We inspect machined tubes and rings for several workshops, and today we do it by hand with a probe, which is slow and misses areas.
We want a horizontal water-jet ultrasonic scanner: the part turns while one probe inside it and one outside send sound through the wall.

1. Parts weigh up to 200 kg and are 350 to 600 mm across, with a bore of at least 320 mm and a wall of up to 25 mm. Some are stepped or tapered by up to 50 mm in diameter.
2. One set-up must cover the whole circumference over 1.2 m of length. Surface speed is 300 mm/s. The probes move at 125 mm/s along the part and 30 mm/s in height.
3. It takes our immersion probes (8 mm diameter, 24 mm long, 10-32 side socket) and carries 1 kg at each measuring point. The two jets must stay in line within 1 mm over the run.
4. Water is caught and reused, and the floor stays dry. Finished surfaces must not be marked.
5. The probes must not drop when power fails. An emergency stop must be on the machine. A slow bump must not wreck a probe.
6. One operator resets it for another diameter in a quarter of an hour.
7. It must fit a floor space of 5.3 by 1.5 m, under 2.1 m high, and weigh less than 900 kg without part or water.
8. Our own cabinet holds the controls and flaw detector. It has a 230 V, 16 A supply, and connects through one size 24B multipole connector and two 50 ohm BNC leads.
9. We need six a year at a middle price: sound and repairable, without showpiece finish.

The maker is an ordinary special-machinery firm with machining, sheet metal, welding and printing, and the usual outside suppliers of castings, mouldings, extrusions, coatings and motion parts.

## Design

**What the part does to the machine**

A 200 kg part puts about 500 N straight down on each of four rollers. The sideways push is worse. With 115 mm rollers set 300 mm either side of the middle, a 600 mm part touches at an angle whose sine is 300/357.5, or 57 degrees. Each roller is then pushed outward by 500 × tan 57° = 770 N. That force, high above the floor of a wet tray, sizes the columns.

The probes need the opposite: little load, but a long reach. One has to go 1.2 m into a bore from one end.

**Move the probes or move the part**

I could fix the probes and slide the part over them. The machine would be shorter, but 200 kg of part plus beams, columns and roller drive would then travel on ways in the wet. Moving the probes shifts about 40 kg, and all the powered travel stays behind the tray in the dry. The floor space allows the length, so the probes move.

Both probes hang on one fork, so a carriage error moves them together. Each arm is 60 × 30 × 2 mm aluminium tube, free for 1,835 mm from its front clamp to the jet. Its second moment is 159,500 mm⁴, so 10 N at the tip bends it by 10 × 1835³/(3 × 69,000 × 159,500) = 1.9 mm. That sag is the same at every point of travel and in both arms, so the jets keep facing each other. Two small screws turn each lance to line its jet up sideways.

The orifices are 76 mm apart. With the lower one 38 mm under the part, a 25 mm wall leaves 13 mm to the upper one. The probe lead wound round the upper arm rises about 238 mm above the orifice, which with some clearance puts the smallest usable bore near 290 mm. The lower lance hooks down and back up, so that its jet points upward at about the level of its own arm. The arm's nose then passes only 9 mm under the part, and whether that is enough is still open: the part's runout and the errors of setting have to be summed against it.

**Travel and height**

The travel is 1,900 mm. Water runs from just inside the end pane to 220 mm past the near beam's normal place, about 1,400 mm of scan. A 10 mm lead screw would need 750 rpm for 125 mm/s. Even a plain 20 mm bar 2.31 m long whips at about 700 rpm, and the thread root and a safety margin bring that down to about 530. A 20 mm lead needs 375 rpm. A 400 W servo of 1.27 N m gives 2π × 1.27 × 0.9/0.02 = 360 N, ample for 40 kg.

Upright and fork hang to one side of the rails, with a moment of roughly 60 N m. One 20 mm wide rail would have to take that as twist. Two modules 350 mm apart turn it into a pair of forces of about 170 N. Only the upper module has a screw. Both slots face sideways under stainless strips.

The height axis has 260 mm of stroke on a 5 mm lead. A 100 W servo of 0.32 N m gives about 360 N against about 170 N of fork and probes. Its power-off brake holds the fork. The drive trips at 150 N above the fork's need. A jet caught on a part has then stressed its arm to 150 × 1835/5317 = 52 MPa, which it survives, as 6063-T6 yields at about 170.

**Four columns for any tube**

Fixed rollers 150 mm from the middle would hold both 350 and 600 mm parts. A 50 mm step defeats them: one end drops 32 mm over the 496 mm between beams, a tilt of 3.7 degrees, and the jets no longer meet the wall squarely. So every column has its own height and its own spacing. Spacing runs from 75 to 375 mm on a Tr20×4 screw, and height covers 80 mm.

Each column is a screw jack: gear housing, hollow profile and cap, held by four M8 × 160 screws. A 16:32 bevel pair gives 2 mm a turn. Lifting 1 kN takes about 1 N m at the handwheel, or 26 N on its 40 mm crank before friction in the gears and bush. The thread is self-locking. At full height the 770 N acts 533 mm above the saddle's dowels, which is 410 N m. Two dowels 76 mm apart in each side take it at 2.7 kN each, and the screws beside them only clamp.

The heads swivel 30 degrees each way, to follow a taper or steer a creeping part, and a detent marks straight. The tyres are cast polyurethane with rounded edges, to spare the surface. Labyrinth covers replace rubbing seals, so that a light part can turn the three idlers.

One roller is driven through a 20:1 right-angle gearbox. The coupling is rated for 21 N m, or 365 N at the tread, and the drive's torque must be limited to suit. Bringing a thin 200 kg ring to 300 mm/s in 2 s takes 200 × 0.15 = 30 N plus rolling loss, so wet grip is the limit and not the motor.

**Keeping accuracy out of the sheet metal**

The tray is 2 mm stainless steel, 1,290 × 2,000 mm, and cannot locate anything. The two ways inside it are stiff weldments with rail seats and feet milled after welding. They bolt through the pan, over O-rings, into 80 mm steel bearers. The second way is set parallel to the first in wide bolt holes. The beams slide on them by hand, from 300 to 1,480 mm apart, and lock to a round bar.

A pump feeds two needle valves on the fork. At 5 l/min through a 6 mm orifice, water leaves at about 3 m/s. The tray drains straight into the tank below it. Splash walls stand to 1,150 mm, and a slot in the end pane passes the lower arm.

**Making six**

Six machines pay for no mould or casting pattern. Frames are sawn tube, covers are laser-cut and folded, and bearing seats are milled or turned from stock. The column and module profiles are extrusions. The columns use only 2.4 m a year, so one batch lasts for years, and I mill pistons and cap spigots to its measured bore. Motors, screws, guides, gears, handwheels and valves are bought.

The height motor's two cables, two switch cables, two probe leads and the water hose run through one 28-link chain. The roller motor's two cables share a conduit above the water, with a rolling bend so that the far beam can slide. A sensor on a ball-jointed boom reads tape on the part's end face once a turn.

Assembly runs upward: base, water supply, tray, ways, beams, columns, heads, modules, upright, fork, chain, and splash walls last. To change a probe, unscrew its plug and pull off the nozzle tip. Under its hood, the roller gearmotor comes off by four screws from behind, once the coupling's clamp screw is loosened from below.

**Check against the brief**

- 350 to 600 mm: met. 200 kg, with the part's centre of mass midway between the beams: not shown until the columns' tipping moment is checked against the guide blocks' rating. Rings shorter than about 210 mm are missed: with the beams at their closest, the rollers' inner faces are 202 mm apart, so such a ring can't lie on all four rollers. Do you have any that short? They would need wider rollers. At the 300 mm setting I estimate that a roller moves out 0.7 mm, to be tested.
- Bore and wall: met, with about 290 mm and 25 mm.
- 50 mm step or taper: met for height, which needs about 32 of the 80 mm at 150 mm spacing and 51 at 300. But at 300 a 550 mm end pushes each roller out with 500 × 300/143 = 1,050 N, not 770, so its columns must stand at 279 mm or less. The operator needs a table of spacings for this. A stepped or tapered part must lie with its larger end toward the front. The other way round, the larger end hangs up to 25 mm lower and would hit the lower arm, whose nose has only 9 mm. Smooth running of a taper is to be tested.
- 1.2 m in one set-up: met, 1.4 m, if the beams are set back for a full-length tube: the near one by 90 mm and the far one by 200 mm.
- Speeds of 300, 125 and 30 mm/s: met by the drives, at 1,000, 375 and 360 of their motors' 3,000 rpm. Wet grip is to be tested.
- 1 kg at each jet: met, as it adds only 10 × 1835/5317 = 3.5 MPa in the arm. Probe fit: met for 8 × 24 mm, but the nozzle needs the side socket 13 mm from the probe's back end. Is yours there?
- Jets in line within 1 mm: to be tested after trimming. The 10 N also tips the upper jet, 192 mm below its arm, 0.3 mm back along the part. The arm's own weight adds to that and no screw trims it, so the full offset must be worked out before release.
- Water reused: met, through tray, tank, pump and filter. At 10 l/min the tray holds back 23 of the tank's 35 usable litres.
- Dry floor: missed as drawn, and to be tested once the doors and the drip tray named here are on. Unmarked parts: to be tested. The side walls and the end pane end at about the height of the jets, and the front has only the tray's rim. Spray at 3 m/s would clear that rim, and hands can reach the turning rollers. Clear doors too high to reach over must close the front and sides, and the end pane must be as high, open only for the arms and the index sensor's beam. The wet arms park behind the tray over bare floor, so a drip tray must lie under them. Opening a door must stop all three drives and the water.
- Power failure: met once the supplier confirms that the brake holds more than 170 × 0.005/2π = 0.14 N m. Emergency stop: met, by two buttons. The front post stands behind the tray, so the button on it is out of reach from the tray's front. A second button sits there, 690 mm above the floor.
- Slow bump: in height the trip limits the force. Along the travel only the snap-in nozzle tip gives way, at an estimated 60 N, and the drive can peak at 1,080 N, which would bend a lance: missed as drawn. The travel drive needs a force trip too, with its setting found by test at 125 mm/s.
- Reset in a quarter of an hour: to be tested. The near heads need a hexagon key.
- Size: met as drawn, 4,860 × 1,290 × 1,820 mm. The doors will stand higher, and must still be checked against 2.1 m of height and 1.5 m of width.
- Mass: about 770 kg by estimate as drawn, which leaves 130 kg for the doors, the higher end pane, the drip tray and the stop rollers. To be weighed with them on.
- Supply and connectors: met, about 1 kW at 230 V, or 4.3 A of the 16. The 24B connector's pin plan, for some 50 cores, is still to be agreed with you.
- Middle price: not costed. Quotes for six are needed first.

One weakness remains: nothing stops the part endwise. The ram's guide rods leave 0.02 mm of play each way at 37 mm radius, or 0.03 degrees, and at 300 mm/s that alone could walk a part by 0.16 mm/s. The operator has to steer it out with the swivels before a long scan, stopping the part each time a head is turned. In an hour that creep is 0.6 m, and 200 kg could fall. A free-turning stop roller with a soft tyre must stand at each end of the part, its strength still to be worked out. The rear one will run over the index sensor's tape, so the tape's wear is to be tested.

The model below doesn't have these changes yet. The stop rollers, the doors, the higher end pane, the drip tray and the travel drive's trip must be in it before anything is released for building.

design.py (build123d, millimetres) builds the pieces and their assembly, and ends with product, the parts list, where each made piece names the folder of its shop programs. Its other words: bodies: what moves as one, the first standing still; joins: how the copies of a body hold; joints: a tree, each at 0 in the pose drawn; stops: copies that meet at the end of a range; loops: pins that close a linkage; couples: gears, screws, belts and cables; cables: drawn only; order: each copy with the way it comes from, and how far; show: about six seconds of the product at work; slings: cloth or cord fast to two bodies; carries: the load of its use; yearly: how many are made in a year; spec: the ratings, loads, sizes and flows of such a product; drives: what moves each axis; tools: tool points with their payload; tolerances: datums, sizes and fits that matter, by piece. Part 1 of 6:

FILE: design.py
"""Horizontal water-jet ultrasonic scanner: four roller columns in a tray, and a fork of two probe arms on a two-axis stage.

x runs across the machine, y along the part, z up. The controller stands in a cabinet of its own and is left out.
"""
import math
from collections import defaultdict
from functools import cache

from build123d import *


# ---------------------------------------------------------------- threads and standard parts
PITCH = {3: 0.5, 4: 0.7, 5: 0.8, 6: 1, 8: 1.25, 10: 1.5, 12: 1, 13.16: 1.337, 16: 2}  # 12 is M12x1, 13.16 is G1/4
CLEARANCE = {3: 3.4, 4: 4.5, 5: 5.5, 6: 6.6, 8: 9, 10: 11}
COUNTERBORE = {3: 6, 4: 8, 5: 10, 6: 11, 8: 15}
CAP_HEAD = {3: (5.5, 2.5), 4: (7, 3), 5: (8.5, 4), 6: (10, 5), 8: (13, 6), 10: (16, 8)}  # ISO 4762: head, key
BUTTON_HEAD = {3: (5.7, 1.65, 2), 4: (7.6, 2.2, 2.5), 5: (9.5, 2.75, 3), 6: (10.5, 3.3, 4)}  # ISO 7380: head, height, key
WASHER = {4: (4.3, 9, 0.8), 5: (5.3, 10, 1), 6: (6.4, 12, 1.6), 8: (8.4, 16, 1.6)}  # ISO 7089: bore, outside, thickness
SETTING_HOLE = {5: 7, 6: 8.5, 8: 11}  # under a washer, where a welded frame's scatter is set out
CLINCH = {3: (4.2, 6.3, 1.5), 5: (6.4, 8.7, 2)}  # self-clinching nuts: hole, body, height
RIVET_NUT = {5: (7, 12, 5), 8: (11, 20, 8)}  # with a reduced head: hole, length, plain part
BUFFER = (15, 20)  # rubber, with an M5 stud
G14, G12, G12_PITCH = 13.16, 20.96, 1.814
LEAD_IN, REAMED = 0.5, 0.3  # a reamer takes 0.3 out of a drilled hole
RAIL_W, RAIL_H, RAIL_GRIP, RAIL_PITCH = 20, 17.5, 9, 60  # HGR20 profile rail
RAIL_LAND, RAIL_SHOULDER = 30, 2  # each rail lies on a milled seat, against a shoulder cut in the same pass
GUIDE_H, BLOCK_L, BLOCK_W, BLOCK_HOLES = 30, 77.5, 44, (36, 32)  # HGH20CA block
LONG_BLOCK_L, LONG_BLOCK_HOLES = 92.2, (50, 32)  # HGH20HA block, for the columns' tipping moment
THRUST = (12, 32, 15.9)  # bearing 3201: bore, outside, width
FLOATING = (10, 26, 8)  # bearing 6000
ROLLER_BEARING, BEARING_FLOAT = (20, 47, 14), 0.2  # stainless bearing 6204 with non-contact seals
LIP_SEAL = (18, 26, 4)  # DIN 3760
SHOULDER_BORE, RETAINER_D, RETAINER_T, RETAINER_PCD = 27, 54, 3, 43
SPACER_L, HUB_L, END_THREAD_L, KEY = 16.6, 36, 11, (4, 20)  # DIN 6885 key 4x4x20
TR_D, TR_LEAD = 20, 4  # Tr20x4
TR_NUT = dict(body=32, length=28, flange=52, thick=8, pcd=42, screw=4, bore=TR_D)
TRAVEL_NUT = dict(body=36, length=47, flange=58, thick=10, pcd=47, screw=6, bore=20, flats=44)  # SFS2020
HEIGHT_NUT = dict(body=28, length=40, flange=48, thick=10, pcd=38, screw=5, bore=16, flats=40)  # SFU1605
TRAVEL_LEAD = 20  # 125 mm/s at 375 rpm; the long screw may turn at 530 before it whips
HEIGHT_LEAD, ROLLER_RATIO = 5, 20
SERVO_400 = dict(side=60, length=100, pilot=50, pcd=70, screw=5, shaft=14, out=30, rotor=34, flange=7, bolts=4)
SERVO_100 = dict(side=40, length=130, pilot=30, pcd=46, screw=4, shaft=8, out=25, rotor=20, flange=5, bolts=2)

# ---------------------------------------------------------------- base
TUBE, TUBE_WALL, TUBE_R = 80, 5, 8
BASE_Z = 160  # underside of the base
BASE_TOP = BASE_Z + TUBE
BASE_HALF, REAR_LEFT, BEARER_HALF = 610, -360, 620
STATION_Y = (-512, 1008)
RUNNER_X, LEG_X, FOOT_X = 320, 560, 570
FOOT_PLATE, FOOT_PLATE_T, FOOT_D = 60, 15, 120
POST_X, POST_Y, POST_TOP, POST_CAP_T = 285, (2040, 3700), (1577, 1535), 5
GUSSET_T, LONG_GUSSET, SHORT_GUSSET = 8, (345, 180), (105, 105)
SHELF, SHELF_T, SHELF_Y, SHELF_HOLES = (720, 1340), 4, 248, (-600, 0, 600)
TANK, TANK_Y, TANK_LUGS = (480, 600, 230), -40, (520, 500)
PUMP_AT, PUMP_LUGS = (-60, 480), (80, 100)
FILTER_AT, FILTER_LUGS = (130, 760), (140, 60)
SOLENOID, SOLENOID_COIL, FLOAT_AT = (30, 45), (34, 40), (100, 100)  # the float trips 25 above the tank's outlet
STOP_BOX, STOP_BOX_AT, STOP_BOX_SCREWS = (64, 55), (290, 1340), 80  # on the back of the front post, at the boom
FRONT_STOP_AT = (340, 690)  # the second stop button, on the tray's front
JUNCTION, JUNCTION_Y, JUNCTION_HOLES = (160, 260, 84), 3300, 210
BOX_EARTH_Y, SHELF_EARTH, TRAY_EARTH = -75, ((-250, 880), (-200, 880)), (-160, 700)  # earth screws
LOCK_WASHER, EARTH_LUG = (5.3, 10, 0.6), (10, 0.8, 22, 5)  # bore, outside, thickness; ring, thickness, reach, barrel
BOARD, BOARD_T, BOARD_HOLES, BOARD_LIFT = (100, 80), 1.6, (90, 70), 8
PLUG_PITCH, PLUG_Y, PLUG_H = 14.5, 24, 9.2  # the row of sensor plugs

# ---------------------------------------------------------------- tray, ways and splash walls
TRAY_HALF, TRAY_Z, RIM_Z, TRAY_T = 645, 520, 770, 2
TRAY_Y = (-760, 1240)
FLOOR_Z = TRAY_Z + TRAY_T
RIM, RIM_WALL, RIM_R = 20, 2, 3  # square tube of the rim and the wall frames
DRAIN_AT, DRAIN_D, DRAIN_THREAD = (190, -40), 49, 47.8  # G1 1/2 sink waste; at 10 l/min the tray holds 23 of the tank's 35 usable litres
TRAY_GLANDS, TRAY_GLAND_Z = (-245, -205), 640
GUTTER, GUTTER_Z = (64, 800, 40), 556  # keeps the roller drive's conduit 25 above the water
WAY_X, WAY_Y, WAY_L, WAY, WAY_WALL, WAY_R = 316, 248, 1800, (80, 160), 6, 12
WAY_CAP_T, WAY_RAIL_Z, WAY_RAIL_L, WAY_PAD_T, WAY_PAD_L = 6, 110, 1720, 14, 1740
WAY_FOOT_X, WAY_FOOT_W, WAY_FOOT_T, WAY_BOLTS = (-68, 112), 70, 18, (-54, 98)
FOOT_SEAL, FOOT_SEAL_SEAT = (16, 2.5), (21, 1.9)  # an O-ring round each bolt, squeezed 24 % on the pan
WAY_COVER_X, WAY_LIP, WAY_COVER_HOLES, WAY_COVER_PAIR = (-46, 82), 20, (-860, -358, 358, 860), 48
STOP, STOP_SCREWS, STOP_GRIP, STOP_Z, STOP_BUFFER_IN = (48, 18, 64), (20, 40), 28, 78, 10
STOP_TIPS = ((-820, 1), (-70, -1), (70, 1), (820, -1))  # each buffer's tip along the way, and where it looks
BAR_AT, BAR_Y, BAR_D, BAR_WALL, BAR_L, STAND_T, STAND_FOOT = (130, 678), 278, 30, 3, 1820, 5, (100, 50)
CENTRE_X, CENTRE_W, CENTRE_TOP, CENTRE_L = -70, 220, 685, 1700
WALL_Y, WALL_TOP, SILL_Z, PANE_T = (-640, 1190), 1150, 690, 5
PANE_GAP, CLEAT_Z, CLEAT_L = 2, 550, 40  # the gap takes up the weld's scatter and the pane's growth
WALL_X = TRAY_HALF - TRAY_T - 1.5 * RIM
WALL_BAY = (WALL_Y[1] - WALL_Y[0] - 3 * RIM) / 2
END_PANE, END_PANE_Z, END_PANE_T = (1200, 503), 700, 6
PANE_SLOT = (70, 400)  # lets the lower arm through
CLIP_X, CLIP, CLIP_HOLES = 316, (75, 83, 12), 44
SHEET_T = 1.5

# ---------------------------------------------------------------- cross beams and saddles
BEAM_Y, BEAM_TOP, COVER = (0, 496), 850, (950, 176, 85)
BEAM_Z, BEAM_BASE = 708, (916, 150, 20)
BEAM_DECK = BEAM_Z + BEAM_BASE[2]
BEAM_RAIL_Y, BEAM_RAIL_L = 36, 870
RIB, RIB_L, LAND_RUN = 25, 410, (13.5, 436)  # with its ribs, 200 kg at the widest setting move a roller out by 0.7
SCREW_Z, SPACING_THREAD_L = 810, 432
END_PLATE_T, END_PLATE_STEM, END_PLATE_SCREWS = 20, 112, (-40, 0, 40)
END_PLATE_X = (BEAM_BASE[0] - END_PLATE_T) / 2
COVER_SCREW_Z = (783, 833)
CENTRE_BLOCK, CENTRE_SCREWS = (25, 50, 104), 32
BEAM_FOOT, BEAM_FOOT_SCREWS, FOOT_BLOCKS, FOOT_LEDGE = (20, 160, 98), 108, 80, (3, 7)
BEAM_FOOT_X = WAY_X + WAY[0] / 2 + WAY_PAD_T + GUIDE_H + BEAM_FOOT[0] / 2
LOCK_BLOCK, LOCK_SLOT, LOCK_NOTCH, LOCK_SCREWS, LOCK_SCREWS_Y = (74, (46, 161), 54), 34, (18, 15), 54, 60
LOCK_Y = 147  # the knob stands behind the beam, with 26 of finger room to the skirt
CONDUIT_D = 18.5  # corrugated conduit AD18.5, whose bore of 14.3 takes the roller servo's two cables side by side
CONDUIT_GUIDE, CONDUIT_HOLE, CONDUIT_DROP, CONDUIT_Y, CONDUIT_SCREWS = (44, 20, 38), CONDUIT_D + 1, 26, 55, 30
SKIRT_Y, SKIRT_KNEE, SKIRT_BOTTOM, SKIRT_RUN = 96, 716, 696, 34
SKIRT_NOTCH, SKIRT_NOTCH_Z, SKIRT_TAB = (250, 405), 710, (8, 42, 28)
SKIRT_SCREWS = ((68, 716), (57, 721))
SADDLE_L, SADDLE_W, SADDLE_T, SIDE_T = 125, 202, 12, 10
CARRIAGE_Z, SADDLE_TOP = 742, 865
CARRIAGE_H, CARRIAGE_W, CHANNEL_W, WING_H = 34, 160, 148, 18
TOP_SCREWS, SIDE_SCREWS, NOTCH_UP = (-54, -27, 0, 27, 54), (-54, 0, 54), 6
SIDE_DOWEL, SIDE_DOWELS, SIDE_DOWEL_IN = (8, 16), 76, 6
SIDE_DOWEL_SLIP, SIDE_DOWEL_POSITION = 8.05, 0.03  # the dowels are tight in the carriage, and the side slips over them
NUT_BRACKET, NUT_BRACKET_SCREWS = (30, 92, 62), 68
COLUMN_X = ((-100, 118), (-127, 143))  # as set, on the near and the far beam
SWIVEL = ((-10, 7), (13, -24))
SPACING_HANDLE = ((335, 335), (200, 245))  # degrees from the top, toward +y
LIFT_HANDLE = ((150, 115), (0, 0))  # degrees clockwise from the top

# ---------------------------------------------------------------- columns and heads
COLUMN, HOUSING_H, PROFILE_H, CAP, CAP_H = 95, 89, 103, 100, 48
TIES, WHEEL_Z = 72, 28
GROOVES, GROOVE, SCORES, PROFILE_R = (-12, 0, 12), (2.5, 3), (-22, 22), 8
OCTAGON, OCTAGON_SIDE, PISTON_H, PISTON_PLAY, CAP_SPIGOT = 80, 40, 20, 0.2, 3  # pistons and spigots are milled to the measured batch of profile
GUIDE_ROD, ROD_PCD, ROD_IN, ROD_SLOT = (8, 120), 74, 10, 8.04  # two ground rods hold the ram to 0.03 degrees of yaw
PISTON_DOWEL, PISTON_DOWEL_IN, PISTON_LEAD_IN, GASKET_T = (5, 30), 10, 1, 0.5
GEAR_ROOM, GEAR_ROOM_H, DECK_D, DECK_DEPTH, PINION_HOLE, WEEP_HOLE = 56, 55, RETAINER_D + 2, 12, 28, 7
BREATHER_AT, BREATHER_L = (0, GEAR_ROOM / 2), HOUSING_H - GEAR_ROOM_H + 1  # vents and drains the ram's room past its sealed bearing
NIPPLE_AT, GREASE_WAY, TIE_CAP = (20, 52), (3.5, 32), (17, 1)
BOSS, BOSS_SCREWS, BOSS_PILOT = (64, 50, 18), (48, 34), 2
BEVEL_MODULE, PINION_TEETH, WHEEL_TEETH, BEVEL_FACE = 1.5, 16, 32, 8
PINION_BACK, PINION_BORE, PINION_NOSE, CROSS_PIN_AT = 36, 10, 18, 31  # from the cone's apex
LIFT_SET, LIFT_THREAD_L, LIFT_END_L = 4, 150, 38
LIFT_STROKE = PROFILE_H - PISTON_H - CAP_SPIGOT
RAM_D, RAM_L, RAM_BORE, RAM_BORE_L = 55, 126, 22, 113
BUSH, WIPER = (60, 35), (63, 6)  # outside, length
SPIGOT_D, SPIGOT_H, SPIGOT_GROOVE, LOCK_Z = 40, 20, (36, 8), 11.5
NECK_D, NECK_H, NECK_PILOT, NECK_SCREWS = 80, 25, (36, 4), 42
SWING, SWING_R, SWING_SLOT, DOWEL = 30, 13, (6, 4), (5, 12)  # two dowels in the neck run in slots of the ram
DIMPLE, PLUNGER_L = (3, 0.5), 15.3  # a ball plunger clicks in where the roller runs straight
FORK_W, FORK_GAP, FORK_T, CHEEK_T, CHEEK_TOP, CHEEK_CORNER = 76, 104, 12, 18, 35, 12
CHEEK_SCREWS, SEAL_SCREWS, SEAL_COVER = (-25, 0, 25), 56, (66, 8)
ROLLER_D, ROLLER_W, ROLLER_EDGE, ROLLER_Z = 115, 98, 4, 96
CORE_D, CORE_L, CORE_BORE, BOND_PLAY = 70, 84, 26, 0.04  # the core centres the tyre while the glue sets
CORE_HUB, LABYRINTH_GAP, CHEEK_RELIEF = (46.4, 100), 0.5, 38  # nothing rubs, so that a light part turns the idlers
KNOB_D, KNOB_T, KNOB_SHANK = 26, 10, 34
ADAPTER, DRIVE_END_L, GEARBOX_INPUT = (77, 67, 60), 30, (52, 62)
ADAPTER_SPIGOT, ADAPTER_WALL, ADAPTER_MOUTH, ADAPTER_BOLTS, ADAPTER_KEY_HOLE = 2.5, 2, 28, (68, 24), (10, 12)
HOOD_BACK, HOOD_FRONT, HOOD_DROP = 218, 116, 180  # from the roller's middle
HOOD_SCREWS, ADAPTER_SCREWS, HOOD_GLANDS = (60, 110, 160), (82, 104), 36

# ---------------------------------------------------------------- travel modules
MODULE, MODULE_WALL, MODULE_SLOT, MODULE_L = 100, 8, 64, 2300
MODULE_X, MODULE_Y, MODULE_Z = 195, 1530, (1460, 1110)
PORTS, PORT_D, PORT_BOSS, STRIP_W = 84, 5, 12, 42
MODULE_RAIL_L, MODULE_SEAT = 2280, 40  # the rail's seat, from the module's middle
END_BLOCK_T, DRIVE_BLOCK_T, BELL, VENT_Z = 30, 25, (62, 63), 30
BUFFER_U = 3  # from the module's middle, in line with the slider's base
BELL_PILOT = (58, 3)
RING_PROUD = 0.2  # the travel screw's bearing stands out of its seat, so that the retainer clamps it
OIL_HOLES = ((-20, 75), (20, 75))  # in the upper module's top, over the slider at its front end; a screw closes each
TRAVEL_SCREW_U, TRAVEL_THREAD_L = -19, 2310  # from the module's middle
CARRIAGE_Y, TRAVEL = 3495, (-100, 1800)  # forward is positive
SLIDER_L, SLIDER_W, SLIDER_BASE, SLIDER_WEB, SLIDER_H, SLIDER_BLOCKS = 240, 60, 14, 7.5, 63, 156
WEB_SCREWS, TRAVEL_HOLDER, TRAVEL_HOLDER_SCREWS = (-100, 0, 100), (56, 72), 52
TABLE, TABLE_SCREWS, DOG_Y, DOG = (12, 280, 96), (154, 76), 115, (12, 50, 20)
DOG_SCREWS, DOG_REACH = 16, DOG[1] / 2 + 5  # a limit switch trips 5 past the end of the range
BRACKET, BRACKET_T, BRACKET_W, BRACKET_PAIR = 110, 10, 80, 48
BRACKET_DOWN, BRACKET_OUT = (24, 40, 56, 72, 88), (35, 75)
SWITCH, SWITCH_HOLES, SWITCH_PROUD = (36, 18, 18), (18, 28), 1  # the dog passes 2 from its face; it senses to 4
SWITCH_Y = [CARRIAGE_Y + DOG_Y + y for y in (-TRAVEL[1] - DOG_REACH, -DOG[1] / 2, -TRAVEL[0] + DOG_REACH)]  # front limit, home, rear limit
TROUGH, TROUGH_T, TROUGH_X, TROUGH_Y, TROUGH_LEGS, LEG = (83, 1730, 30), 2, 202, 1830, (2170, 2850, 3520), (20, 25)
CHAIN, CHAIN_R, CHAIN_PITCH, CHAIN_LINKS, CHAIN_FOLD = (75, 38), 78, 46, 28, 36
CHAIN_FIXED_Y, CHAIN_END_Y, CHAIN_SCREWS, CHAIN_LUG = 2730, 3520, 40, 30  # the end brackets' screws
BOOM_X, BOOM_Z, BOOM_Y, BOOM_D, BOOM_L, SENSOR_HEAD = 210, 1225, 1610, 16, 400, (32, 70)
BOOM_WALL, BOOM_SOCKET, SENSOR_THREAD, SENSOR_PROUD = 2, 20, 20, 4
BOOM_STAND, BOOM_FOOT, BOOM_SCREWS, BALL_Y = (54, 25, 95), (25, 10), 26, 2020
BALL_D, BALL_SUNK, BALL_SOCKET, BALL_MOUTH, BOOM_AIM = 32, 8.6, 21.1, 20, 6.5  # the aim reaches 155 to each side at the part's end
BALL_ROOM = BALL_D + 1  # clear of the ball, so that the knob wedges it between the mouth and the retainer

# ---------------------------------------------------------------- upright and fork
UPRIGHT_X, UPRIGHT_Z, UPRIGHT, UPRIGHT_WALL, LID_T = 130, 705, (90, 190, 970), 10, 15
UPRIGHT_TOP = UPRIGHT_Z + UPRIGHT[2] + LID_T
LID_SCREWS = ((-75, -90), (-75, 90), (-20, -90), (-20, 90))  # from the back face
UPRIGHT_WEB, HEIGHT_RAIL_Y, HEIGHT_RAIL_Z, HEIGHT_RAIL_L = 12, 48, 1300, 640  # the web is milled down to the wall's thickness
HEIGHT_SCREW_X, HEIGHT_SHOULDER, HEIGHT_THREAD_L = 92, 1614, 909
UPRIGHT_KEY_HOLE, UPRIGHT_CLIP, PLATE_CLIPS = (83, 1669), ((54, 1225), (78, 1225)), (-80, -40, 180, 220)  # the threads take clips for the leads
BEARING_BLOCK, BEARING_BLOCK_SCREWS = (58, 74, 25), 60
FORK_Z, HEIGHT = 1280, (-110, 150)  # on the low buffer the lower hook still clears the beams by 15
FORK_SLIDER, FORK_BASE_T, FORK_WEB, FORK_BLOCKS = (53, 166, 290), 16, 10, 210
FORK_SCREWS, HEIGHT_HOLDER, HEIGHT_HOLDER_SCREWS = (-135, -45, 45, 135), (42, 74), 62
HEIGHT_DOG_Z, TOP_BUFFER = 190, (-38, 21)
HEIGHT_STOP_H, HEIGHT_STOP_GRIP, HEIGHT_STOP_Y, OVERRUN = 24, 17, 29, 10  # a buffer is met 10 past the end of the range
HEIGHT_SWITCH_Z = [FORK_Z + HEIGHT_DOG_Z + z for z in (HEIGHT[0] - DOG_REACH, HEIGHT[1] + DOG_REACH)]  # on the upright's rear wall
FORK_PLATE, BELLOWS, BELLOWS_FOLDS, BELLOWS_END = (12, 190, 500), (16, 168), (12, 20), 1.5
ARM, ARM_WALL, ARM_R, ARM_L, ARM_Y, ARM_Z = (30, 60), 2, 2.5, 2050, 1710, (1392, 1117)
ARM_HOSE_Y, ARM_HOSE_D = 1470, 25  # in the web, where it takes 2 % of the arm's strength
SEAT, CLAMP, CLAMP_PITCH, CLAMP_SCREWS = (10, 180, 92), (40, 20, 92), 140, 76
NOSE, TONGUE_L, TONGUE_LEAD_IN, NOSE_POCKET, LANCE_DROP = (44, 25, 72), 30, 1, (26, 12, 42), 8
LANCE_D, LANCE_WALL, LANCE_R, HOOK_R, HOOK_Z = 20, 2, 60, 30, 1025
COLLAR, COLLAR_TAB, TRIM_ARM = (25, 5), (8, 25), 20  # a sixth of a turn of the trim screws moves the upper jet by 1
JET_Y, JET_Z = 1580, (1200, 1124)  # the orifices
NOZZLE_D, NOZZLE_L, NOZZLE_SOCKET, NOZZLE_WALL_Z, NOZZLE_BORE = 26, 50, 15, 20, 17.6
O_RING, O_GROOVE, O_DEPTH = (15.5, 1.5), (15.7, 2), 1.9  # the ring is squeezed 20 %
SNAP_D, SNAP_FLAT, SNAP_RAMP = 18.1, 0.8, 0.7  # the ring snaps in here and holds about 60 N, against 24 N of water
TIP_L, TIP_SPIGOT, TIP_LIP, ORIFICE = 20, 3.7, 16.8, 6  # the spigot is short enough to tip out over the shoulder
PROBE, PROBE_LEAD_Z, LEAD_HOLE, PROBE_PLUG, MICRODOT = (8, 24), 28, 8, (6, 23), (4.83, 0.794)  # the probe's socket is 10-32 UNF
MANIFOLD, MANIFOLD_BAR, MANIFOLD_Y, MANIFOLD_Z, RISER_X, OUTLET_X = (70, 30, 108), 30, -25, 1285, -51, -25
VALVE_ROOM, VALVE_SEAT, VALVE_STEM, NEEDLE_POINT, NEEDLE_CONE = (9, 26), 4, 6, 1.2, 9
NEEDLE_OPEN, NEEDLE_MORE = 3.5, 2.5  # 3.5 turns off its seat a needle passes 5 l/min
HOSE_D, JET_HOSE_D, UNION_L = 18, 15, 28  # each hose is clamped by the nut of its union
CHAIN_ARM, CHAIN_ARM_T, CHAIN_ARM_DROP, CHAIN_ARM_SCREWS = (135, 130), 3, 40, 100

# ---------------------------------------------------------------- sizes that follow
UP, DOWN, LEFT, RIGHT, FRONT, BACK = (0, 0, 1), (0, 0, -1), (-1, 0, 0), (1, 0, 0), (0, -1, 0), (0, 1, 0)
ABOVE, BELOW = (Align.CENTER, Align.CENTER, Align.MIN), (Align.CENTER, Align.CENTER, Align.MAX)
SIDES = (-1, 1)
TRAY_L = TRAY_Y[1] - TRAY_Y[0]
TRAY_MID = sum(TRAY_Y) / 2
WAY_Z = FLOOR_Z + WAY_FOOT_T
GUTTER_X = CENTRE_X - (CENTRE_W + GUTTER[0]) / 2
GUTTER_END = WAY_Y + CENTRE_L / 2
CARRIAGE_ROOF = BEAM_DECK + GUIDE_H - CARRIAGE_Z
SIDE_H = SADDLE_TOP - SADDLE_T - CARRIAGE_Z
LIFT_SHOULDER = HOUSING_H - DECK_DEPTH
PINION_COLLAR = COLUMN / 2 - BOSS_PILOT
WHEEL_END_L = THRUST[2] + SPACER_L + HUB_L - 1
CHEEK_DROP = ROLLER_Z - NECK_H
MODULE_BLOCK_U = MODULE_SEAT - GUIDE_H
UPRIGHT_FLOOR = UPRIGHT_X - UPRIGHT_WALL
FORK_PLATE_X = UPRIGHT_FLOOR - GUIDE_H - FORK_SLIDER[0] - FORK_PLATE[0]
TROUGH_Z = MODULE_Z[0] + MODULE / 2 + LEG[1]
CHAIN_Z = TROUGH_Z + TROUGH_T + CHAIN[1] / 2
NOZZLE_REACH = NOZZLE_L + TIP_L - NOZZLE_SOCKET


# ================================================================ features
def grid(a, b):
    """Four points, a apart one way and b the other."""
    return [(i * a / 2, j * b / 2) for i in SIDES for j in SIDES]


def ring(pcd, count, first=45):
    return [(pcd / 2 * math.cos(math.radians(first + 360 * k / count)), pcd / 2 * math.sin(math.radians(first + 360 * k / count))) for k in range(count)]


def row(length):
    """Rail holes, evenly about the rail's middle."""
    count = int((length - 30) // RAIL_PITCH) + 1
    return [(k - (count - 1) / 2) * RAIL_PITCH for k in range(count)]


def level(points, z):
    return [(x, y, z) for x, y in points]


def facing(point, out, along=None):
    """A place at the point, with its z along out."""
    return Plane(point, x_dir=along, z_dir=out).location


def block(x, y, z, mode=Mode.ADD):
    """A box between pairs of coordinates; a single number is a width about zero."""
    spans = [sorted(v) if isinstance(v, tuple) else (-v / 2, v / 2) for v in (x, y, z)]
    with Locations(tuple(a for a, _ in spans)):
        Box(*(b - a for a, b in spans), align=Align.MIN, mode=mode)


def boss(points, out, d, height):
    with Locations(*(facing(p, out) for p in points)):
        Cylinder(d / 2, height, align=ABOVE)


def bore(points, out, d, depth, lead=0):
    """Holes into the face that looks along out."""
    with Locations(*(facing(p, out) for p in points)):
        Cylinder(d / 2, depth, align=BELOW, mode=Mode.SUBTRACT)
        if lead:
            Cone(d / 2, d / 2 + lead, lead, align=BELOW, mode=Mode.SUBTRACT)


def tapped(points, out, d, depth):
    """Blind threads, with the tap drill three pitches deeper."""
    bore(points, out, d, depth)
    bore(points, out, round(d - PITCH[d], 1), depth + 3 * PITCH[d])


def reamed(points, out, d, depth):
    """Blind holes for dowels, with the drill 1 deeper."""
    bore(points, out, d, depth)
    bore(points, out, d - REAMED, depth + 1)


def counterbored(points, out, d, thick, grip):
    """Holes for cap screws that leave grip under the head."""
    bore(points, out, CLEARANCE[d], thick)
    bore(points, out, COUNTERBORE[d], thick - grip)


def notched(points, out, edge, d, thick, grip):
    """Counterbores that run out through the edge beside them."""
    counterbored(points, out, d, thick, grip)
    with Locations(*(facing(p, out, edge) for p in points)):
        Box(COUNTERBORE[d], COUNTERBORE[d], thick - grip, align=(Align.MIN, Align.CENTER, Align.MAX), mode=Mode.SUBTRACT)


def thrust_seat(at, out, thick, ring_proud=0):
    """The seat of a 3201 bearing, its shoulder, and the threads of its retainer."""
    bore([at], out, SHOULDER_BORE, thick)
    bore([at], out, THRUST[1], THRUST[2] - ring_proud, LEAD_IN)
    tapped(retainer_holes(at, out), out, 4, 8)


def retainer_holes(at, out):
    return [(facing(at, out) * Pos(x, y)).position for x, y in ring(RETAINER_PCD, 3, 0)]


def nut_seat(at, out, nut, thick):
    bore([at], out, nut["body"], thick, LEAD_IN)
    tapped([(facing(at, out) * Pos(x, y)).position for x, y in ring(nut["pcd"], 4)], out, nut["screw"], 2.5 * nut["screw"])


def outline(points, plane=Plane.XY):
    """A closed outline; a third number rounds that corner."""
    with BuildSketch(plane) as sketch:
        Polygon(*(p[:2] for p in points), align=None)
        for p in points:
            if len(p) == 3:
                fillet(sketch.vertices().sort_by_distance(p[:2])[0], p[2])
    return sketch.sketch


def mirrored(half):
    """A whole outline from its right half."""
    return [*half, *((-p[0], *p[1:]) for p in reversed(half))]


def folded(points, t, plane):
    """The section of a bent sheet: the points follow one face, and the metal lies to their left. Inner radii are one thickness."""
    ways = [(Vector(b) - Vector(a)).normalized() for a, b in zip(points, points[1:])]
    near, far = [], []
    for p, a, b in zip(points, [ways[0], *ways], [*ways, ways[-1]]):
        shift = Vector(-a.Y - b.Y, a.X + b.X) * (t / (1 + a.dot(b)))
        turn = a.cross(b).Z
        radii = [(), ()] if abs(turn) < 1e-6 else [(2 * t,), (t,)] if turn > 0 else [(t,), (2 * t,)]
        near.append((*p, *radii[0]))
        far.append((p[0] + shift.X, p[1] + shift.Y, *radii[1]))
    return outline(near + far[::-1], plane)


def hollow_section(w, h, wall, r, plane):
    with BuildSketch(plane) as sketch:
        RectangleRounded(w, h, r)
        RectangleRounded(w - 2 * wall, h - 2 * wall, r - wall, mode=Mode.SUBTRACT)
    return sketch.sketch


def half_section(points):
    """The half section of a round piece, as (radius, z)."""
    return outline(points, Plane.XZ)


def octagon(across, side):
    return mirrored([(side / 2, -across / 2), (across / 2, -side / 2), (across / 2, side / 2), (side / 2, across / 2)])


def keyway(z):
    """The seat of a 4 mm key in a 12 mm shaft, on the +x side."""
    with BuildSketch(Plane((THRUST[0] / 2 - 2.5, 0, z), x_dir=UP, z_dir=RIGHT)) as sketch:
        SlotOverall(KEY[1], KEY[0])
    return sketch.sketch


KEY_AT = THRUST[2] + SPACER_L + 14  # from the bearing's shoulder


# ================================================================ base
def base_tube(length, plane):
    with BuildPart() as p:
        extrude(hollow_section(TUBE, TUBE, TUBE_WALL, TUBE_R, plane), length / 2, both=True)
    return p.part


def cross_beam(length):
    with BuildPart() as p:
        add(base_tube(length, Plane.YZ))
        bore([(s * (length / 2 - BASE_HALF + FOOT_X), 0, -TUBE / 2) for s in SIDES], DOWN, 18, TUBE_WALL)  # for the feet's studs
    return p.part


@cache
def make_base_beam():
    return cross_beam(2 * BASE_HALF)


@cache
def make_rear_beam():
    return cross_beam(BASE_HALF - REAR_LEFT)


@cache
def make_tray_bearer():
    with BuildPart() as p:
        add(base_tube(2 * BEARER_HALF, Plane.YZ))
        bore([(s * (WAY_X + x), 0, TUBE / 2) for s in SIDES for x in WAY_BOLTS], UP, RIVET_NUT[8][0], TUBE_WALL)
    return p.part


@cache
def make_leg():
    return base_tube(TRAY_Z - TUBE - BASE_TOP, Plane.XY)


@cache
def make_bed_runner():
    with BuildPart() as p:
        add(base_tube(STATION_Y[1] - STATION_Y[0] - TUBE, Plane.XZ))
        bore([(0, y, TUBE / 2) for y in SHELF_HOLES], UP, 5, TUBE_WALL)
    return p.part


@cache
def make_link_runner():
    return base_tube(POST_Y[0] - STATION_Y[1] - TUBE, Plane.XZ)


JUNCTION_FLOOR_HOLES = (-JUNCTION_HOLES / 2, BOX_EARTH_Y, JUNCTION_HOLES / 2)


@cache
def make_scanner_runner():
    with BuildPart() as p:
        add(base_tube(POST_Y[1] - POST_Y[0] - TUBE, Plane.XZ))
        bore([(0, JUNCTION_Y - sum(POST_Y) / 2 + y, TUBE / 2) for y in JUNCTION_FLOOR_HOLES], UP, 5, TUBE_WALL)
    return p.part


def post(top):
    with BuildPart() as p:
        extrude(hollow_section(TUBE, TUBE, TUBE_WALL, TUBE_R, Plane.XY), top - POST_CAP_T - BASE_TOP)
        bore([(-TUBE / 2, s * BRACKET_PAIR / 2, z - MODULE / 2 - down - BASE_TOP) for z in MODULE_Z for down in BRACKET_DOWN for s in SIDES], LEFT,
             5, TUBE_WALL)
    return p.part


@cache
def make_front_post():
    with BuildPart() as p:
        add(post(POST_TOP[0]))
        bore([(STOP_BOX_AT[0] - POST_X, TUBE / 2, STOP_BOX_AT[1] - BASE_TOP + s * STOP_BOX_SCREWS / 2) for s in SIDES], BACK, 5, TUBE_WALL)
    return p.part


@cache
def make_rear_post():
    return post(POST_TOP[1])


@cache
def make_post_cap():
    with BuildPart() as p:
        with BuildSketch():
            RectangleRounded(TUBE, TUBE, TUBE_R)
        extrude(amount=POST_CAP_T)
    return p.part


def gusset(run, rise, toe=15):
    """The square corner is at the origin, cut back to clear the weld there."""
    with BuildPart() as p:
        extrude(outline([(10, 0), (run, 0), (run, toe), (toe, rise), (0, rise), (0, 10)]), GUSSET_T / 2, both=True)
    return p.part


@cache
def make_long_gusset():
    return gusset(*LONG_GUSSET)


@cache
def make_short_gusset():
    return gusset(*SHORT_GUSSET)


@cache
def make_foot_plate():
    with BuildPart() as p:
        with BuildSketch():
            RectangleRounded(FOOT_PLATE, FOOT_PLATE, 4)
        extrude(amount=FOOT_PLATE_T)
        bore([(0, 0, FOOT_PLATE_T)], UP, 16, FOOT_PLATE_T)
    return p.part


TANK_HOLES = [(x, TANK_Y + y) for x, y in grid(*TANK_LUGS)]
PUMP_HOLES = [(PUMP_AT[0] + x, PUMP_AT[1] + y) for x, y in grid(*PUMP_LUGS)]
FILTER_HOLES = [(FILTER_AT[0] + x, FILTER_AT[1] + y) for x, y in grid(*FILTER_LUGS)]
SHELF_NUTS = [*TANK_HOLES, *PUMP_HOLES, *FILTER_HOLES, *SHELF_EARTH]


@cache
def make_pump_shelf():
    with BuildPart() as p:
        with BuildSketch():
            RectangleRounded(*SHELF, 10)
        extrude(amount=SHELF_T)
        bore([(s * RUNNER_X, y, SHELF_T) for s in SIDES for y in SHELF_HOLES], UP, CLEARANCE[5], SHELF_T)
        bore([(x, y - SHELF_Y, SHELF_T) for x, y in SHELF_NUTS], UP, CLINCH[5][0], SHELF_T)
    return p.part


# ================================================================ tray, ways and splash walls
TRAY_H = RIM_Z - TRAY_Z
TRAY_BOLTS = [(s * (WAY_X + x), y) for y in STATION_Y for s in SIDES for x in WAY_BOLTS]


@cache
def make_tray_pan():
    with BuildPart() as p:
        extrude(folded([(-TRAY_HALF, TRAY_H), (-TRAY_HALF, 0), (TRAY_HALF, 0), (TRAY_HALF, TRAY_H)], TRAY_T, Plane.XZ), TRAY_L / 2 - TRAY_T, both=True)
        bore([(x, y - TRAY_MID, TRAY_T) for x, y in TRAY_BOLTS], UP, 12, TRAY_T)
        bore([(DRAIN_AT[0], DRAIN_AT[1] - TRAY_MID, TRAY_T)], UP, DRAIN_D, TRAY_T)
    return p.part


def tray_end():
    with BuildPart() as p:
        extrude(outline(mirrored([(TRAY_HALF, 0, 2 * TRAY_T), (TRAY_HALF, TRAY_H)])), TRAY_T)
    return p.part


@cache
def make_tray_front():
    with BuildPart() as p:
        add(tray_end())
        bore([(FRONT_STOP_AT[0], FRONT_STOP_AT[1] - TRAY_Z + s * STOP_BOX_SCREWS / 2, TRAY_T) for s in SIDES], UP, CLINCH[5][0], TRAY_T)
    return p.part


@cache
def make_tray_back():
    with BuildPart() as p:
        add(tray_end())
        bore([(x, TRAY_GLAND_Z - TRAY_Z, TRAY_T) for x in TRAY_GLANDS], UP, 16.2, TRAY_T)
        bore([(TRAY_EARTH[0], TRAY_EARTH[1] - TRAY_Z, TRAY_T)], UP, CLINCH[5][0], TRAY_T)
    return p.part


def rim_tube(length, plane):
    with BuildPart() as p:
        extrude(hollow_section(RIM, RIM, RIM_WALL, RIM_R, plane), length / 2, both=True)
    return p.part


WALL_POST_Y = [WALL_Y[0] + RIM / 2 + k * (WALL_BAY + RIM) for k in range(3)]
WALL_SCREW_Z, WALL_OPENING = (RIM_Z - RIM / 2, CLEAT_Z), (WALL_BAY, WALL_TOP - SILL_Z - 2 * RIM)
CLIP_SCREWS = [s * CLIP_X + k * CLIP_HOLES / 2 for s in SIDES for k in SIDES]


@cache
def make_side_rim():
    with BuildPart() as p:
        add(rim_tube(TRAY_L - 2 * TRAY_T - 2 * RIM, Plane.XZ))
        bore([(-RIM / 2, y - TRAY_MID, 0) for y in WALL_POST_Y], LEFT, RIVET_NUT[5][0], RIM_WALL)
    return p.part


@cache
def make_post_cleat():
    """Holds the foot of a splash wall's post."""
    with BuildPart() as p:
        add(rim_tube(CLEAT_L, Plane.XZ))
        bore([(-RIM / 2, 0, 0)], LEFT, RIVET_NUT[5][0], RIM_WALL)
    return p.part


@cache
def make_front_rim():
    return rim_tube(2 * (TRAY_HALF - TRAY_T), Plane.YZ)


@cache
def make_back_rim():
    with BuildPart() as p:
        add(make_front_rim())
        bore([(x, -RIM / 2, 0) for x in CLIP_SCREWS], FRONT, RIVET_NUT[5][0], RIM_WALL)
    return p.part


WAY_COVER_SCREWS = [(s * WAY_COVER_PAIR / 2, y) for s in SIDES for y in WAY_COVER_HOLES]
STOP_HOLES = [(WAY[0] / 2, y - s * (BUFFER[1] + back), STOP_Z) for y, s in STOP_TIPS for back in STOP_SCREWS]
WAY_FEET = [(0, y - WAY_Y, 0) for y in STATION_Y]


@cache
def make_way():
    w, h = WAY
    with BuildPart() as p:
        extrude(hollow_section(w, h, WAY_WALL, WAY_R, Plane.XZ.shift_origin((0, 0, h / 2))), WAY_L / 2, both=True)
        bore(STOP_HOLES, RIGHT, 5, WAY_WALL)
        bore(level(WAY_COVER_SCREWS, h), UP, 5, WAY_WALL)
    return p.part


@cache
def make_way_cap():
    with BuildPart() as p:
        with BuildSketch():
            RectangleRounded(*WAY, WAY_R)
        extrude(amount=WAY_CAP_T)
    return p.part


@cache
def make_rail_pad():
    """Welded to the way with x = 0. Its seat, shoulder and threads are cut after welding."""
    with BuildPart() as p:
        block((0, WAY_PAD_T), WAY_PAD_L, RAIL_LAND)
        block((0, WAY_PAD_T + RAIL_SHOULDER), WAY_PAD_L, (-RAIL_LAND / 2, -RAIL_W / 2))
        tapped([(WAY_PAD_T, y, 0) for y in row(WAY_RAIL_L)], RIGHT, 5, 8.5)
    return p.part


@cache
def make_way_foot():
    """Welded under the way. Its sole is milled after welding, true to the rail's seat."""
    with BuildPart() as p:
        block(WAY_FOOT_X, WAY_FOOT_W, (-WAY_FOOT_T, 0))
        bore([(x, 0, 0) for x in WAY_BOLTS], UP, SETTING_HOLE[8], WAY_FOOT_T)
        bore([(x, 0, -WAY_FOOT_T) for x in WAY_BOLTS], DOWN, *FOOT_SEAL_SEAT)
    return p.part


@cache
def make_way_cover():
    (inner, outer), top = WAY_COVER_X, SHEET_T
    with BuildPart() as p:
        extrude(folded([(outer, top - WAY_LIP), (outer, top), (inner, top)], SHEET_T, Plane.XZ), WAY_L / 2, both=True)
        bore(level(WAY_COVER_SCREWS, top), UP, CLEARANCE[5], SHEET_T)
    return p.part


def stop_block(high, grip):
    """Its seat is z = 0, and its buffer stands on x = 0."""
    length, t, _ = STOP
    with BuildPart() as p:
        block((-length, 0), t, (0, high))
        counterbored([(-back, 0, high) for back in STOP_SCREWS], UP, 5, high, grip)
        tapped([(0, 0, high - STOP_BUFFER_IN)], RIGHT, 5, 10)
    return p.part


@cache
def make_beam_stop():
    return stop_block(STOP[2], STOP_GRIP)


@cache
def make_lock_bar():
    with BuildPart() as p:
        with BuildSketch():
            Circle(BAR_D / 2)
            Circle(BAR_D / 2 - BAR_WALL, mode=Mode.SUBTRACT)
        extrude(amount=BAR_L / 2, both=True)
    return p.part


@cache
def make_bar_stand():
    """Its foot lies toward +y."""
    high, (w, foot), knee = BAR_AT[1] - FLOOR_Z, STAND_FOOT, 4 * STAND_T
    with BuildPart() as p:
        extrude(folded([(0, knee), (0, 0), (foot, 0)], STAND_T, Plane.YZ), w / 2, both=True)
        extrude(outline(mirrored([(w / 2, knee), (26, high + 26, 10)]), Plane.XZ), STAND_T, dir=BACK)
        bore([(0, 0, high)], FRONT, BAR_D + 0.3, STAND_T)
    return p.part


@cache
def make_centre_cover():
    """A channel that stiffens the floor; water runs in and out at its ends."""
    x, high = CENTRE_W / 2, CENTRE_TOP - FLOOR_Z
    with BuildPart() as p:
        extrude(folded(mirrored([(x, 0), (x, high)]), TRAY_T, Plane.XZ), CENTRE_L / 2, both=True)
    return p.part


@cache
def make_cable_gutter():
    """The roller drive's conduit rolls in it as the far beam is slid. It drains at both ends."""
    w, length, high = GUTTER
    with BuildPart() as p:
        extrude(folded(mirrored([(-w / 2, high), (-w / 2, 0)]), TRAY_T, Plane.XZ), length / 2, both=True)
    return p.part


@cache
def make_wall_rail():
    with BuildPart() as p:
        add(rim_tube(WALL_Y[1] - WALL_Y[0], Plane.XZ))
        for s in SIDES:
            split(bisect_by=Plane((0, s * (WALL_BAY + RIM), 0), z_dir=(0, -s, 1)))
    return p.part


@cache
def make_wall_sill():
    return rim_tube(WALL_BAY, Plane.XZ)


def wall_post(top):
    with BuildPart() as p:
        extrude(hollow_section(RIM, RIM, RIM_WALL, RIM_R, Plane.XY), top - FLOOR_Z)
        bore([(RIM / 2, 0, z - FLOOR_Z) for z in WALL_SCREW_Z], RIGHT, CLEARANCE[5], RIM)
    return p.part


@cache
def make_wall_post():
    return wall_post(WALL_TOP - RIM)


@cache
def make_corner_post():
    """Mitred to the rail, which lies toward +y."""
    with BuildPart() as p:
        add(wall_post(WALL_TOP))
        split(bisect_by=Plane((0, 0, WALL_TOP - RIM / 2 - FLOOR_Z), z_dir=(0, -1, -1)))
    return p.part


@cache
def make_side_pane():
    with BuildPart() as p:
        with BuildSketch():
            RectangleRounded(*(side - 2 * PANE_GAP for side in WALL_OPENING), 4)
        extrude(amount=PANE_T / 2, both=True)
    return p.part


@cache
def make_end_pane():
    (w, h), (slot, deep) = END_PANE, PANE_SLOT
    with BuildPart() as p:
        extrude(outline(mirrored([(w / 2, 0, 5), (w / 2, h, 5), (slot / 2, h, 5), (slot / 2, h - deep, 20)])), END_PANE_T)
        bore([(x, RIM_Z - RIM / 2 - END_PANE_Z, END_PANE_T) for x in CLIP_SCREWS], UP, 7, END_PANE_T)
    return p.part


@cache
def make_pane_clip():
    w, h, t = CLIP
    with BuildPart() as p:
        block(w, (0, h), (0, t))
        counterbored([(s * CLIP_HOLES / 2, RIM_Z - RIM / 2 - END_PANE_Z, t) for s in SIDES], UP, 5, t, 6)
    return p.part


# ================================================================ cross beams and saddles
BEAM_RAIL_HOLES = [(x, s * BEAM_RAIL_Y) for s in SIDES for x in row(BEAM_RAIL_L)]
BEAM_FOOT_HOLES = [(s * BEAM_FOOT_X, k * BEAM_FOOT_SCREWS / 2) for s in SIDES for k in SIDES]
LOCK_HOLES = [(BAR_AT[0] + s * LOCK_SCREWS / 2, LOCK_SCREWS_Y) for s in SIDES]
CONDUIT_HOLES = [(GUTTER_X + s * CONDUIT_SCREWS / 2, CONDUIT_Y) for s in SIDES]
SIDE_DOWEL_AT = [(s * SIDE_DOWELS / 2, WING_H / 2) for s in SIDES]
CENTRE_HOLES = [(0, s * CENTRE_SCREWS / 2) for s in SIDES]
STANDING_HOLES = [(s * END_PLATE_X, y) for s in SIDES for y in END_PLATE_SCREWS] + CENTRE_HOLES
CARRIAGE_HOLES = [(x, s * BEAM_RAIL_Y + y) for s in SIDES for x, y in grid(*LONG_BLOCK_HOLES)]
FOOT_BLOCK_HOLES = [(s * FOOT_BLOCKS / 2 + y, z) for s in SIDES for y, z in grid(*BLOCK_HOLES)]
WAY_RAIL_DROP = BEAM_Z - WAY_Z - WAY_RAIL_Z


@cache
def make_beam_base():
    """Steel. Its deck is milled once the ribs are welded on; the lands that they stand on are the rails' shoulders."""
    length, w, t = BEAM_BASE
    with BuildPart() as p:
        block(length, w, (0, t))
        for s in SIDES:
            block(tuple(s * x for x in LAND_RUN), 2 * BEAM_RAIL_Y - RAIL_W, (t, t + RAIL_SHOULDER))
        tapped(level(BEAM_RAIL_HOLES, t), UP, 5, 10)
        counterbored(level(BEAM_FOOT_HOLES, t), UP, 8, t, 11)
        tapped(level(LOCK_HOLES, 0), DOWN, 6, 12)
        tapped(level(CONDUIT_HOLES, 0), DOWN, 5, 10)
        counterbored(level(STANDING_HOLES, 0), DOWN, 8, t, 11)
        for s in SIDES:
            tapped([(s * length / 2, k * y, z - BEAM_Z) for y, z in SKIRT_SCREWS for k in SIDES], (s, 0, 0), 4, 8)
    return p.part


@cache
def make_beam_rib():
    with BuildPart() as p:
        block(RIB_L, RIB, (0, RIB))
    return p.part


@cache
def make_beam_foot():
    """Its ledge lies on the two guide blocks."""
    (t, w, h), ledge = BEAM_FOOT, BLOCK_W / 2 - WAY_RAIL_DROP
    with BuildPart() as p:
        block(t, w, (-h, 0))
        block((-t / 2 - FOOT_LEDGE[0], -t / 2), w, (ledge, ledge + FOOT_LEDGE[1]))
        counterbored([(t / 2, y, z - WAY_RAIL_DROP) for y, z in FOOT_BLOCK_HOLES], RIGHT, 5, t, 11)
        tapped([(0, s * BEAM_FOOT_SCREWS / 2, 0) for s in SIDES], UP, 8, 16)
    return p.part


@cache
def make_lock_block():
    """Straddles the lock bar and reaches out under the skirt. The knob's screw springs the bar against the other leg."""
    (w, run, h), drop, (notch, deep) = LOCK_BLOCK, BEAM_Z - BAR_AT[1], LOCK_NOTCH
    with BuildPart() as p:
        block(w, run, (-h, 0))
        block(LOCK_SLOT, run, (-h, LOCK_SLOT / 2 - drop), Mode.SUBTRACT)
        block(w, (SKIRT_Y - notch / 2, SKIRT_Y + notch / 2), (-deep, 0), Mode.SUBTRACT)
        counterbored([(x - BAR_AT[0], y, -h) for x, y in LOCK_HOLES], DOWN, 6, h, 40)
        bore([(w / 2, LOCK_Y, -drop)], RIGHT, 10, w / 2)
    return p.part

@cache
def make_conduit_guide():
    """Leads the conduit under the beam, clear of the skirt's edge."""
    w, t, h = CONDUIT_GUIDE
    with BuildPart() as p:
        block(w, t, (-h, 0))
        for s in SIDES:
            bore([(0, s * t / 2, -CONDUIT_DROP)], (0, s, 0), CONDUIT_HOLE, t, 1)
        counterbored([(s * CONDUIT_SCREWS / 2, 0, -h) for s in SIDES], DOWN, 5, h, 32)
    return p.part


@cache
def make_end_plate():
    half, top, step = COVER[1] / 2 - SHEET_T, BEAM_TOP - SHEET_T - BEAM_DECK, BEAM_TOP - COVER[2] - BEAM_DECK
    stem = END_PLATE_STEM / 2
    with BuildPart() as p:
        extrude(outline(mirrored([(stem, 0), (stem, step, 8), (half, step), (half, top - 3), (half - 3, top)]), Plane.YZ), END_PLATE_T / 2, both=True)
        thrust_seat((END_PLATE_T / 2, 0, SCREW_Z - BEAM_DECK), RIGHT, END_PLATE_T)
        tapped([(0, y, 0) for y in END_PLATE_SCREWS], DOWN, 8, 16)
        for s in SIDES:
            tapped([(0, s * half, z - BEAM_DECK) for z in COVER_SCREW_Z], (0, s, 0), 4, 8)
    return p.part


@cache
def make_centre_block():
    t, w, h = CENTRE_BLOCK
    with BuildPart() as p:
        block(t, w, (0, h))
        for s in SIDES:
            bore([(s * t / 2, 0, SCREW_Z - BEAM_DECK)], (s, 0, 0), FLOATING[1], t, LEAD_IN)
        tapped(level(CENTRE_HOLES, 0), DOWN, 8, 16)
    return p.part


@cache
def make_beam_cover():
    length, w, h = COVER
    with BuildPart() as p:
        extrude(folded(mirrored([(w / 2, -h), (w / 2, 0)]), SHEET_T, Plane.YZ), length / 2, both=True)
        bore([(s * END_PLATE_X, w / 2, z - BEAM_TOP) for s in SIDES for z in COVER_SCREW_Z], BACK, CLEARANCE[4], w)
    return p.part


@cache
def make_drip_skirt():
    """The origin is at the knee, where the 45 degree slope meets the lip; the beam lies toward +y."""
    half, (start, end, deep) = BEAM_BASE[0] / 2 + SHEET_T, SKIRT_TAB
    bend = 2 * SHEET_T
    slope = Plane((0, 0, 0), x_dir=RIGHT, z_dir=(0, 1, 1))
    with BuildPart() as p:
        extrude(folded([(SKIRT_RUN, SKIRT_RUN), (0, 0), (0, SKIRT_BOTTOM - SKIRT_KNEE)], SHEET_T, Plane.YZ), half - bend, both=True)
        extrude(folded(mirrored([(-half, deep), (-half, 0)]), SHEET_T, slope.offset(start)), end - start)
        for s in SIDES:
            block(tuple(s * x for x in SKIRT_NOTCH), 10, (SKIRT_BOTTOM - SKIRT_KNEE, SKIRT_NOTCH_Z - SKIRT_KNEE), Mode.SUBTRACT)
            bore([(s * half, SKIRT_Y - y, z - SKIRT_KNEE) for y, z in SKIRT_SCREWS], (s, 0, 0), CLEARANCE[4], SHEET_T)
    return p.part


@cache
def make_carriage():
    wing, roof, room = SADDLE_W / 2 - SIDE_T, CARRIAGE_W / 2, CHANNEL_W / 2
    with BuildPart() as p:
        extrude(outline(mirrored([(room, CARRIAGE_ROOF), (room, 0), (wing, 0), (wing, WING_H), (roof, WING_H), (roof, CARRIAGE_H)]), Plane.YZ), SADDLE_L / 2,
                both=True)
        counterbored(level(CARRIAGE_HOLES, CARRIAGE_H), UP, 5, CARRIAGE_H - CARRIAGE_ROOF, 11)
        bore([(0, s * NUT_BRACKET_SCREWS / 2, CARRIAGE_H) for s in SIDES], UP, 8, CARRIAGE_H - CARRIAGE_ROOF)
        for s in SIDES:
            bore([(x, s * wing, NOTCH_UP) for x in SIDE_SCREWS], (0, s, 0), 6, wing - room)
            reamed([(x, s * wing, z) for x, z in SIDE_DOWEL_AT], (0, s, 0), SIDE_DOWEL[0], SIDE_DOWEL[1] - SIDE_DOWEL_IN)
    return p.part


@cache
def make_nut_bracket():
    t, w, h = NUT_BRACKET
    with BuildPart() as p:
        block(t, w, (0, h))
        nut_seat((-t / 2, 0, SCREW_Z - CARRIAGE_Z - CARRIAGE_H), LEFT, TR_NUT, t)
        counterbored([(0, s * NUT_BRACKET_SCREWS / 2, h) for s in SIDES], UP, 8, h, 48)
    return p.part


@cache
def make_saddle_side():
    with BuildPart() as p:
        block(SADDLE_L, SIDE_T, (0, SIDE_H))
        notched([(x, -SIDE_T / 2, NOTCH_UP) for x in SIDE_SCREWS], FRONT, DOWN, 6, SIDE_T, 4)
        reamed([(x, SIDE_T / 2, z) for x, z in SIDE_DOWEL_AT], BACK, SIDE_DOWEL_SLIP, SIDE_DOWEL_IN + 0.3)
        tapped([(x, 0, SIDE_H) for x in TOP_SCREWS], UP, 5, 11)
    return p.part


@cache
def make_saddle_top():
    with BuildPart() as p:
        block(SADDLE_L, SADDLE_W, (-SADDLE_T, 0))
        for s in SIDES:
            notched([(x, s * (SADDLE_W - SIDE_T) / 2, 0) for x in TOP_SCREWS], UP, (0, s, 0), 5, SADDLE_T, 7)
        counterbored(level(grid(TIES, TIES), -SADDLE_T), DOWN, 6, SADDLE_T, 5)
        bore([(0, 0, 0)], UP, WEEP_HOLE, SADDLE_T)  # drains the gear room
    return p.part


@cache
def make_bearing_retainer():
    with BuildPart() as p:
        Cylinder(RETAINER_D / 2, RETAINER_T, align=ABOVE)
        bore([(0, 0, RETAINER_T)], UP, SHOULDER_BORE, RETAINER_T)
        bore(retainer_holes((0, 0, RETAINER_T), UP), UP, CLEARANCE[4], RETAINER_T)
    return p.part


@cache
def make_hub_spacer():
    inner, outer = THRUST[0] / 2 + 0.05, LIP_SEAL[0] / 2
    with BuildPart() as p:
        revolve(half_section([(inner, 0), (outer - LEAD_IN, 0), (outer, LEAD_IN), (outer, SPACER_L - LEAD_IN), (outer - LEAD_IN, SPACER_L), (inner, SPACER_L)]),
                Axis.Z)
    return p.part


# ================================================================ columns
BOSS_HOLES = grid(*BOSS_SCREWS)
RODS, PISTON_DOWELS = ring(ROD_PCD, 2), ring(TR_NUT["pcd"], 2, 0)
NIPPLE = (-COLUMN / 2, *NIPPLE_AT)


@cache
def make_gear_housing():
    face = (0, -COLUMN / 2, WHEEL_Z)
    with BuildPart() as p:
        block(COLUMN, COLUMN, (0, HOUSING_H))
        chamfer(p.edges().filter_by(Axis.Z), 1)
        bore([(0, 0, 0)], DOWN, GEAR_ROOM, GEAR_ROOM_H)
        bore([(0, 0, HOUSING_H)], UP, DECK_D, DECK_DEPTH)
        thrust_seat((0, 0, LIFT_SHOULDER), UP, LIFT_SHOULDER - GEAR_ROOM_H)
        bore([(*BREATHER_AT, HOUSING_H)], UP, WEEP_HOLE, BREATHER_L)
        bore([face], FRONT, PINION_HOLE, COLUMN / 2)
        bore([face], FRONT, THRUST[1], BOSS_PILOT)  # the pinion's bearing stands proud of the boss and is its pilot
        tapped([(x, -COLUMN / 2, WHEEL_Z + z) for x, z in BOSS_HOLES], FRONT, 5, 11)
        tapped(level(grid(TIES, TIES), HOUSING_H), UP, 8, 20)
        tapped(level(grid(TIES, TIES), 0), DOWN, 6, 13)
        reamed(level(RODS, HOUSING_H), UP, GUIDE_ROD[0], ROD_IN)
        tapped([NIPPLE], LEFT, 6, 9)
        bore([NIPPLE], LEFT, *GREASE_WAY)
    return p.part


@cache
def make_bearing_boss():
    w, h, t = BOSS
    with BuildPart() as p:
        block(w, h, (0, t))
        chamfer(p.edges().filter_by(Axis.Z), 2)
        bore([(0, 0, t)], UP, LIP_SEAL[1], t, LEAD_IN)
        bore([(0, 0, 0)], DOWN, THRUST[1], THRUST[2] - BOSS_PILOT, LEAD_IN)
        counterbored(level(BOSS_HOLES, t), UP, 5, t, 11)
    return p.part


@cache
def make_pinion_shaft():
    """Measured from the column's axis."""
    nose, r, end = PINION_BORE / 2 - 0.01, THRUST[0] / 2, PINION_COLLAR + WHEEL_END_L
    with BuildPart() as p:
        revolve(half_section([(0, PINION_NOSE), (nose - LEAD_IN, PINION_NOSE), (nose, PINION_NOSE + LEAD_IN), (nose, PINION_BACK),
                              (8.5, PINION_BACK), (8.5, PINION_COLLAR), (r, PINION_COLLAR), (r, end - LEAD_IN), (r - LEAD_IN, end), (0, end)]), Axis.Z)
        extrude(keyway(PINION_COLLAR + KEY_AT), KEY[0], mode=Mode.SUBTRACT)
        tapped([(0, 0, end)], UP, 5, END_THREAD_L)
        bore([(PINION_BORE / 2, 0, CROSS_PIN_AT)], RIGHT, 3, PINION_BORE)
    return p.part


def column_section():
    with BuildSketch() as sketch:
        RectangleRounded(COLUMN, COLUMN, PROFILE_R)
        add(outline(octagon(OCTAGON, OCTAGON_SIDE)), mode=Mode.SUBTRACT)
        with Locations(*grid(TIES, TIES)):
            Circle(CLEARANCE[8] / 2, mode=Mode.SUBTRACT)
        with PolarLocations(COLUMN / 2, 4):
            with Locations(*((0, y) for y in GROOVES)):
                Rectangle(2 * GROOVE[1], GROOVE[0], mode=Mode.SUBTRACT)
            with Locations(*((0, y) for y in SCORES)):
                Rectangle(1.2, 2, mode=Mode.SUBTRACT)
    return sketch.sketch
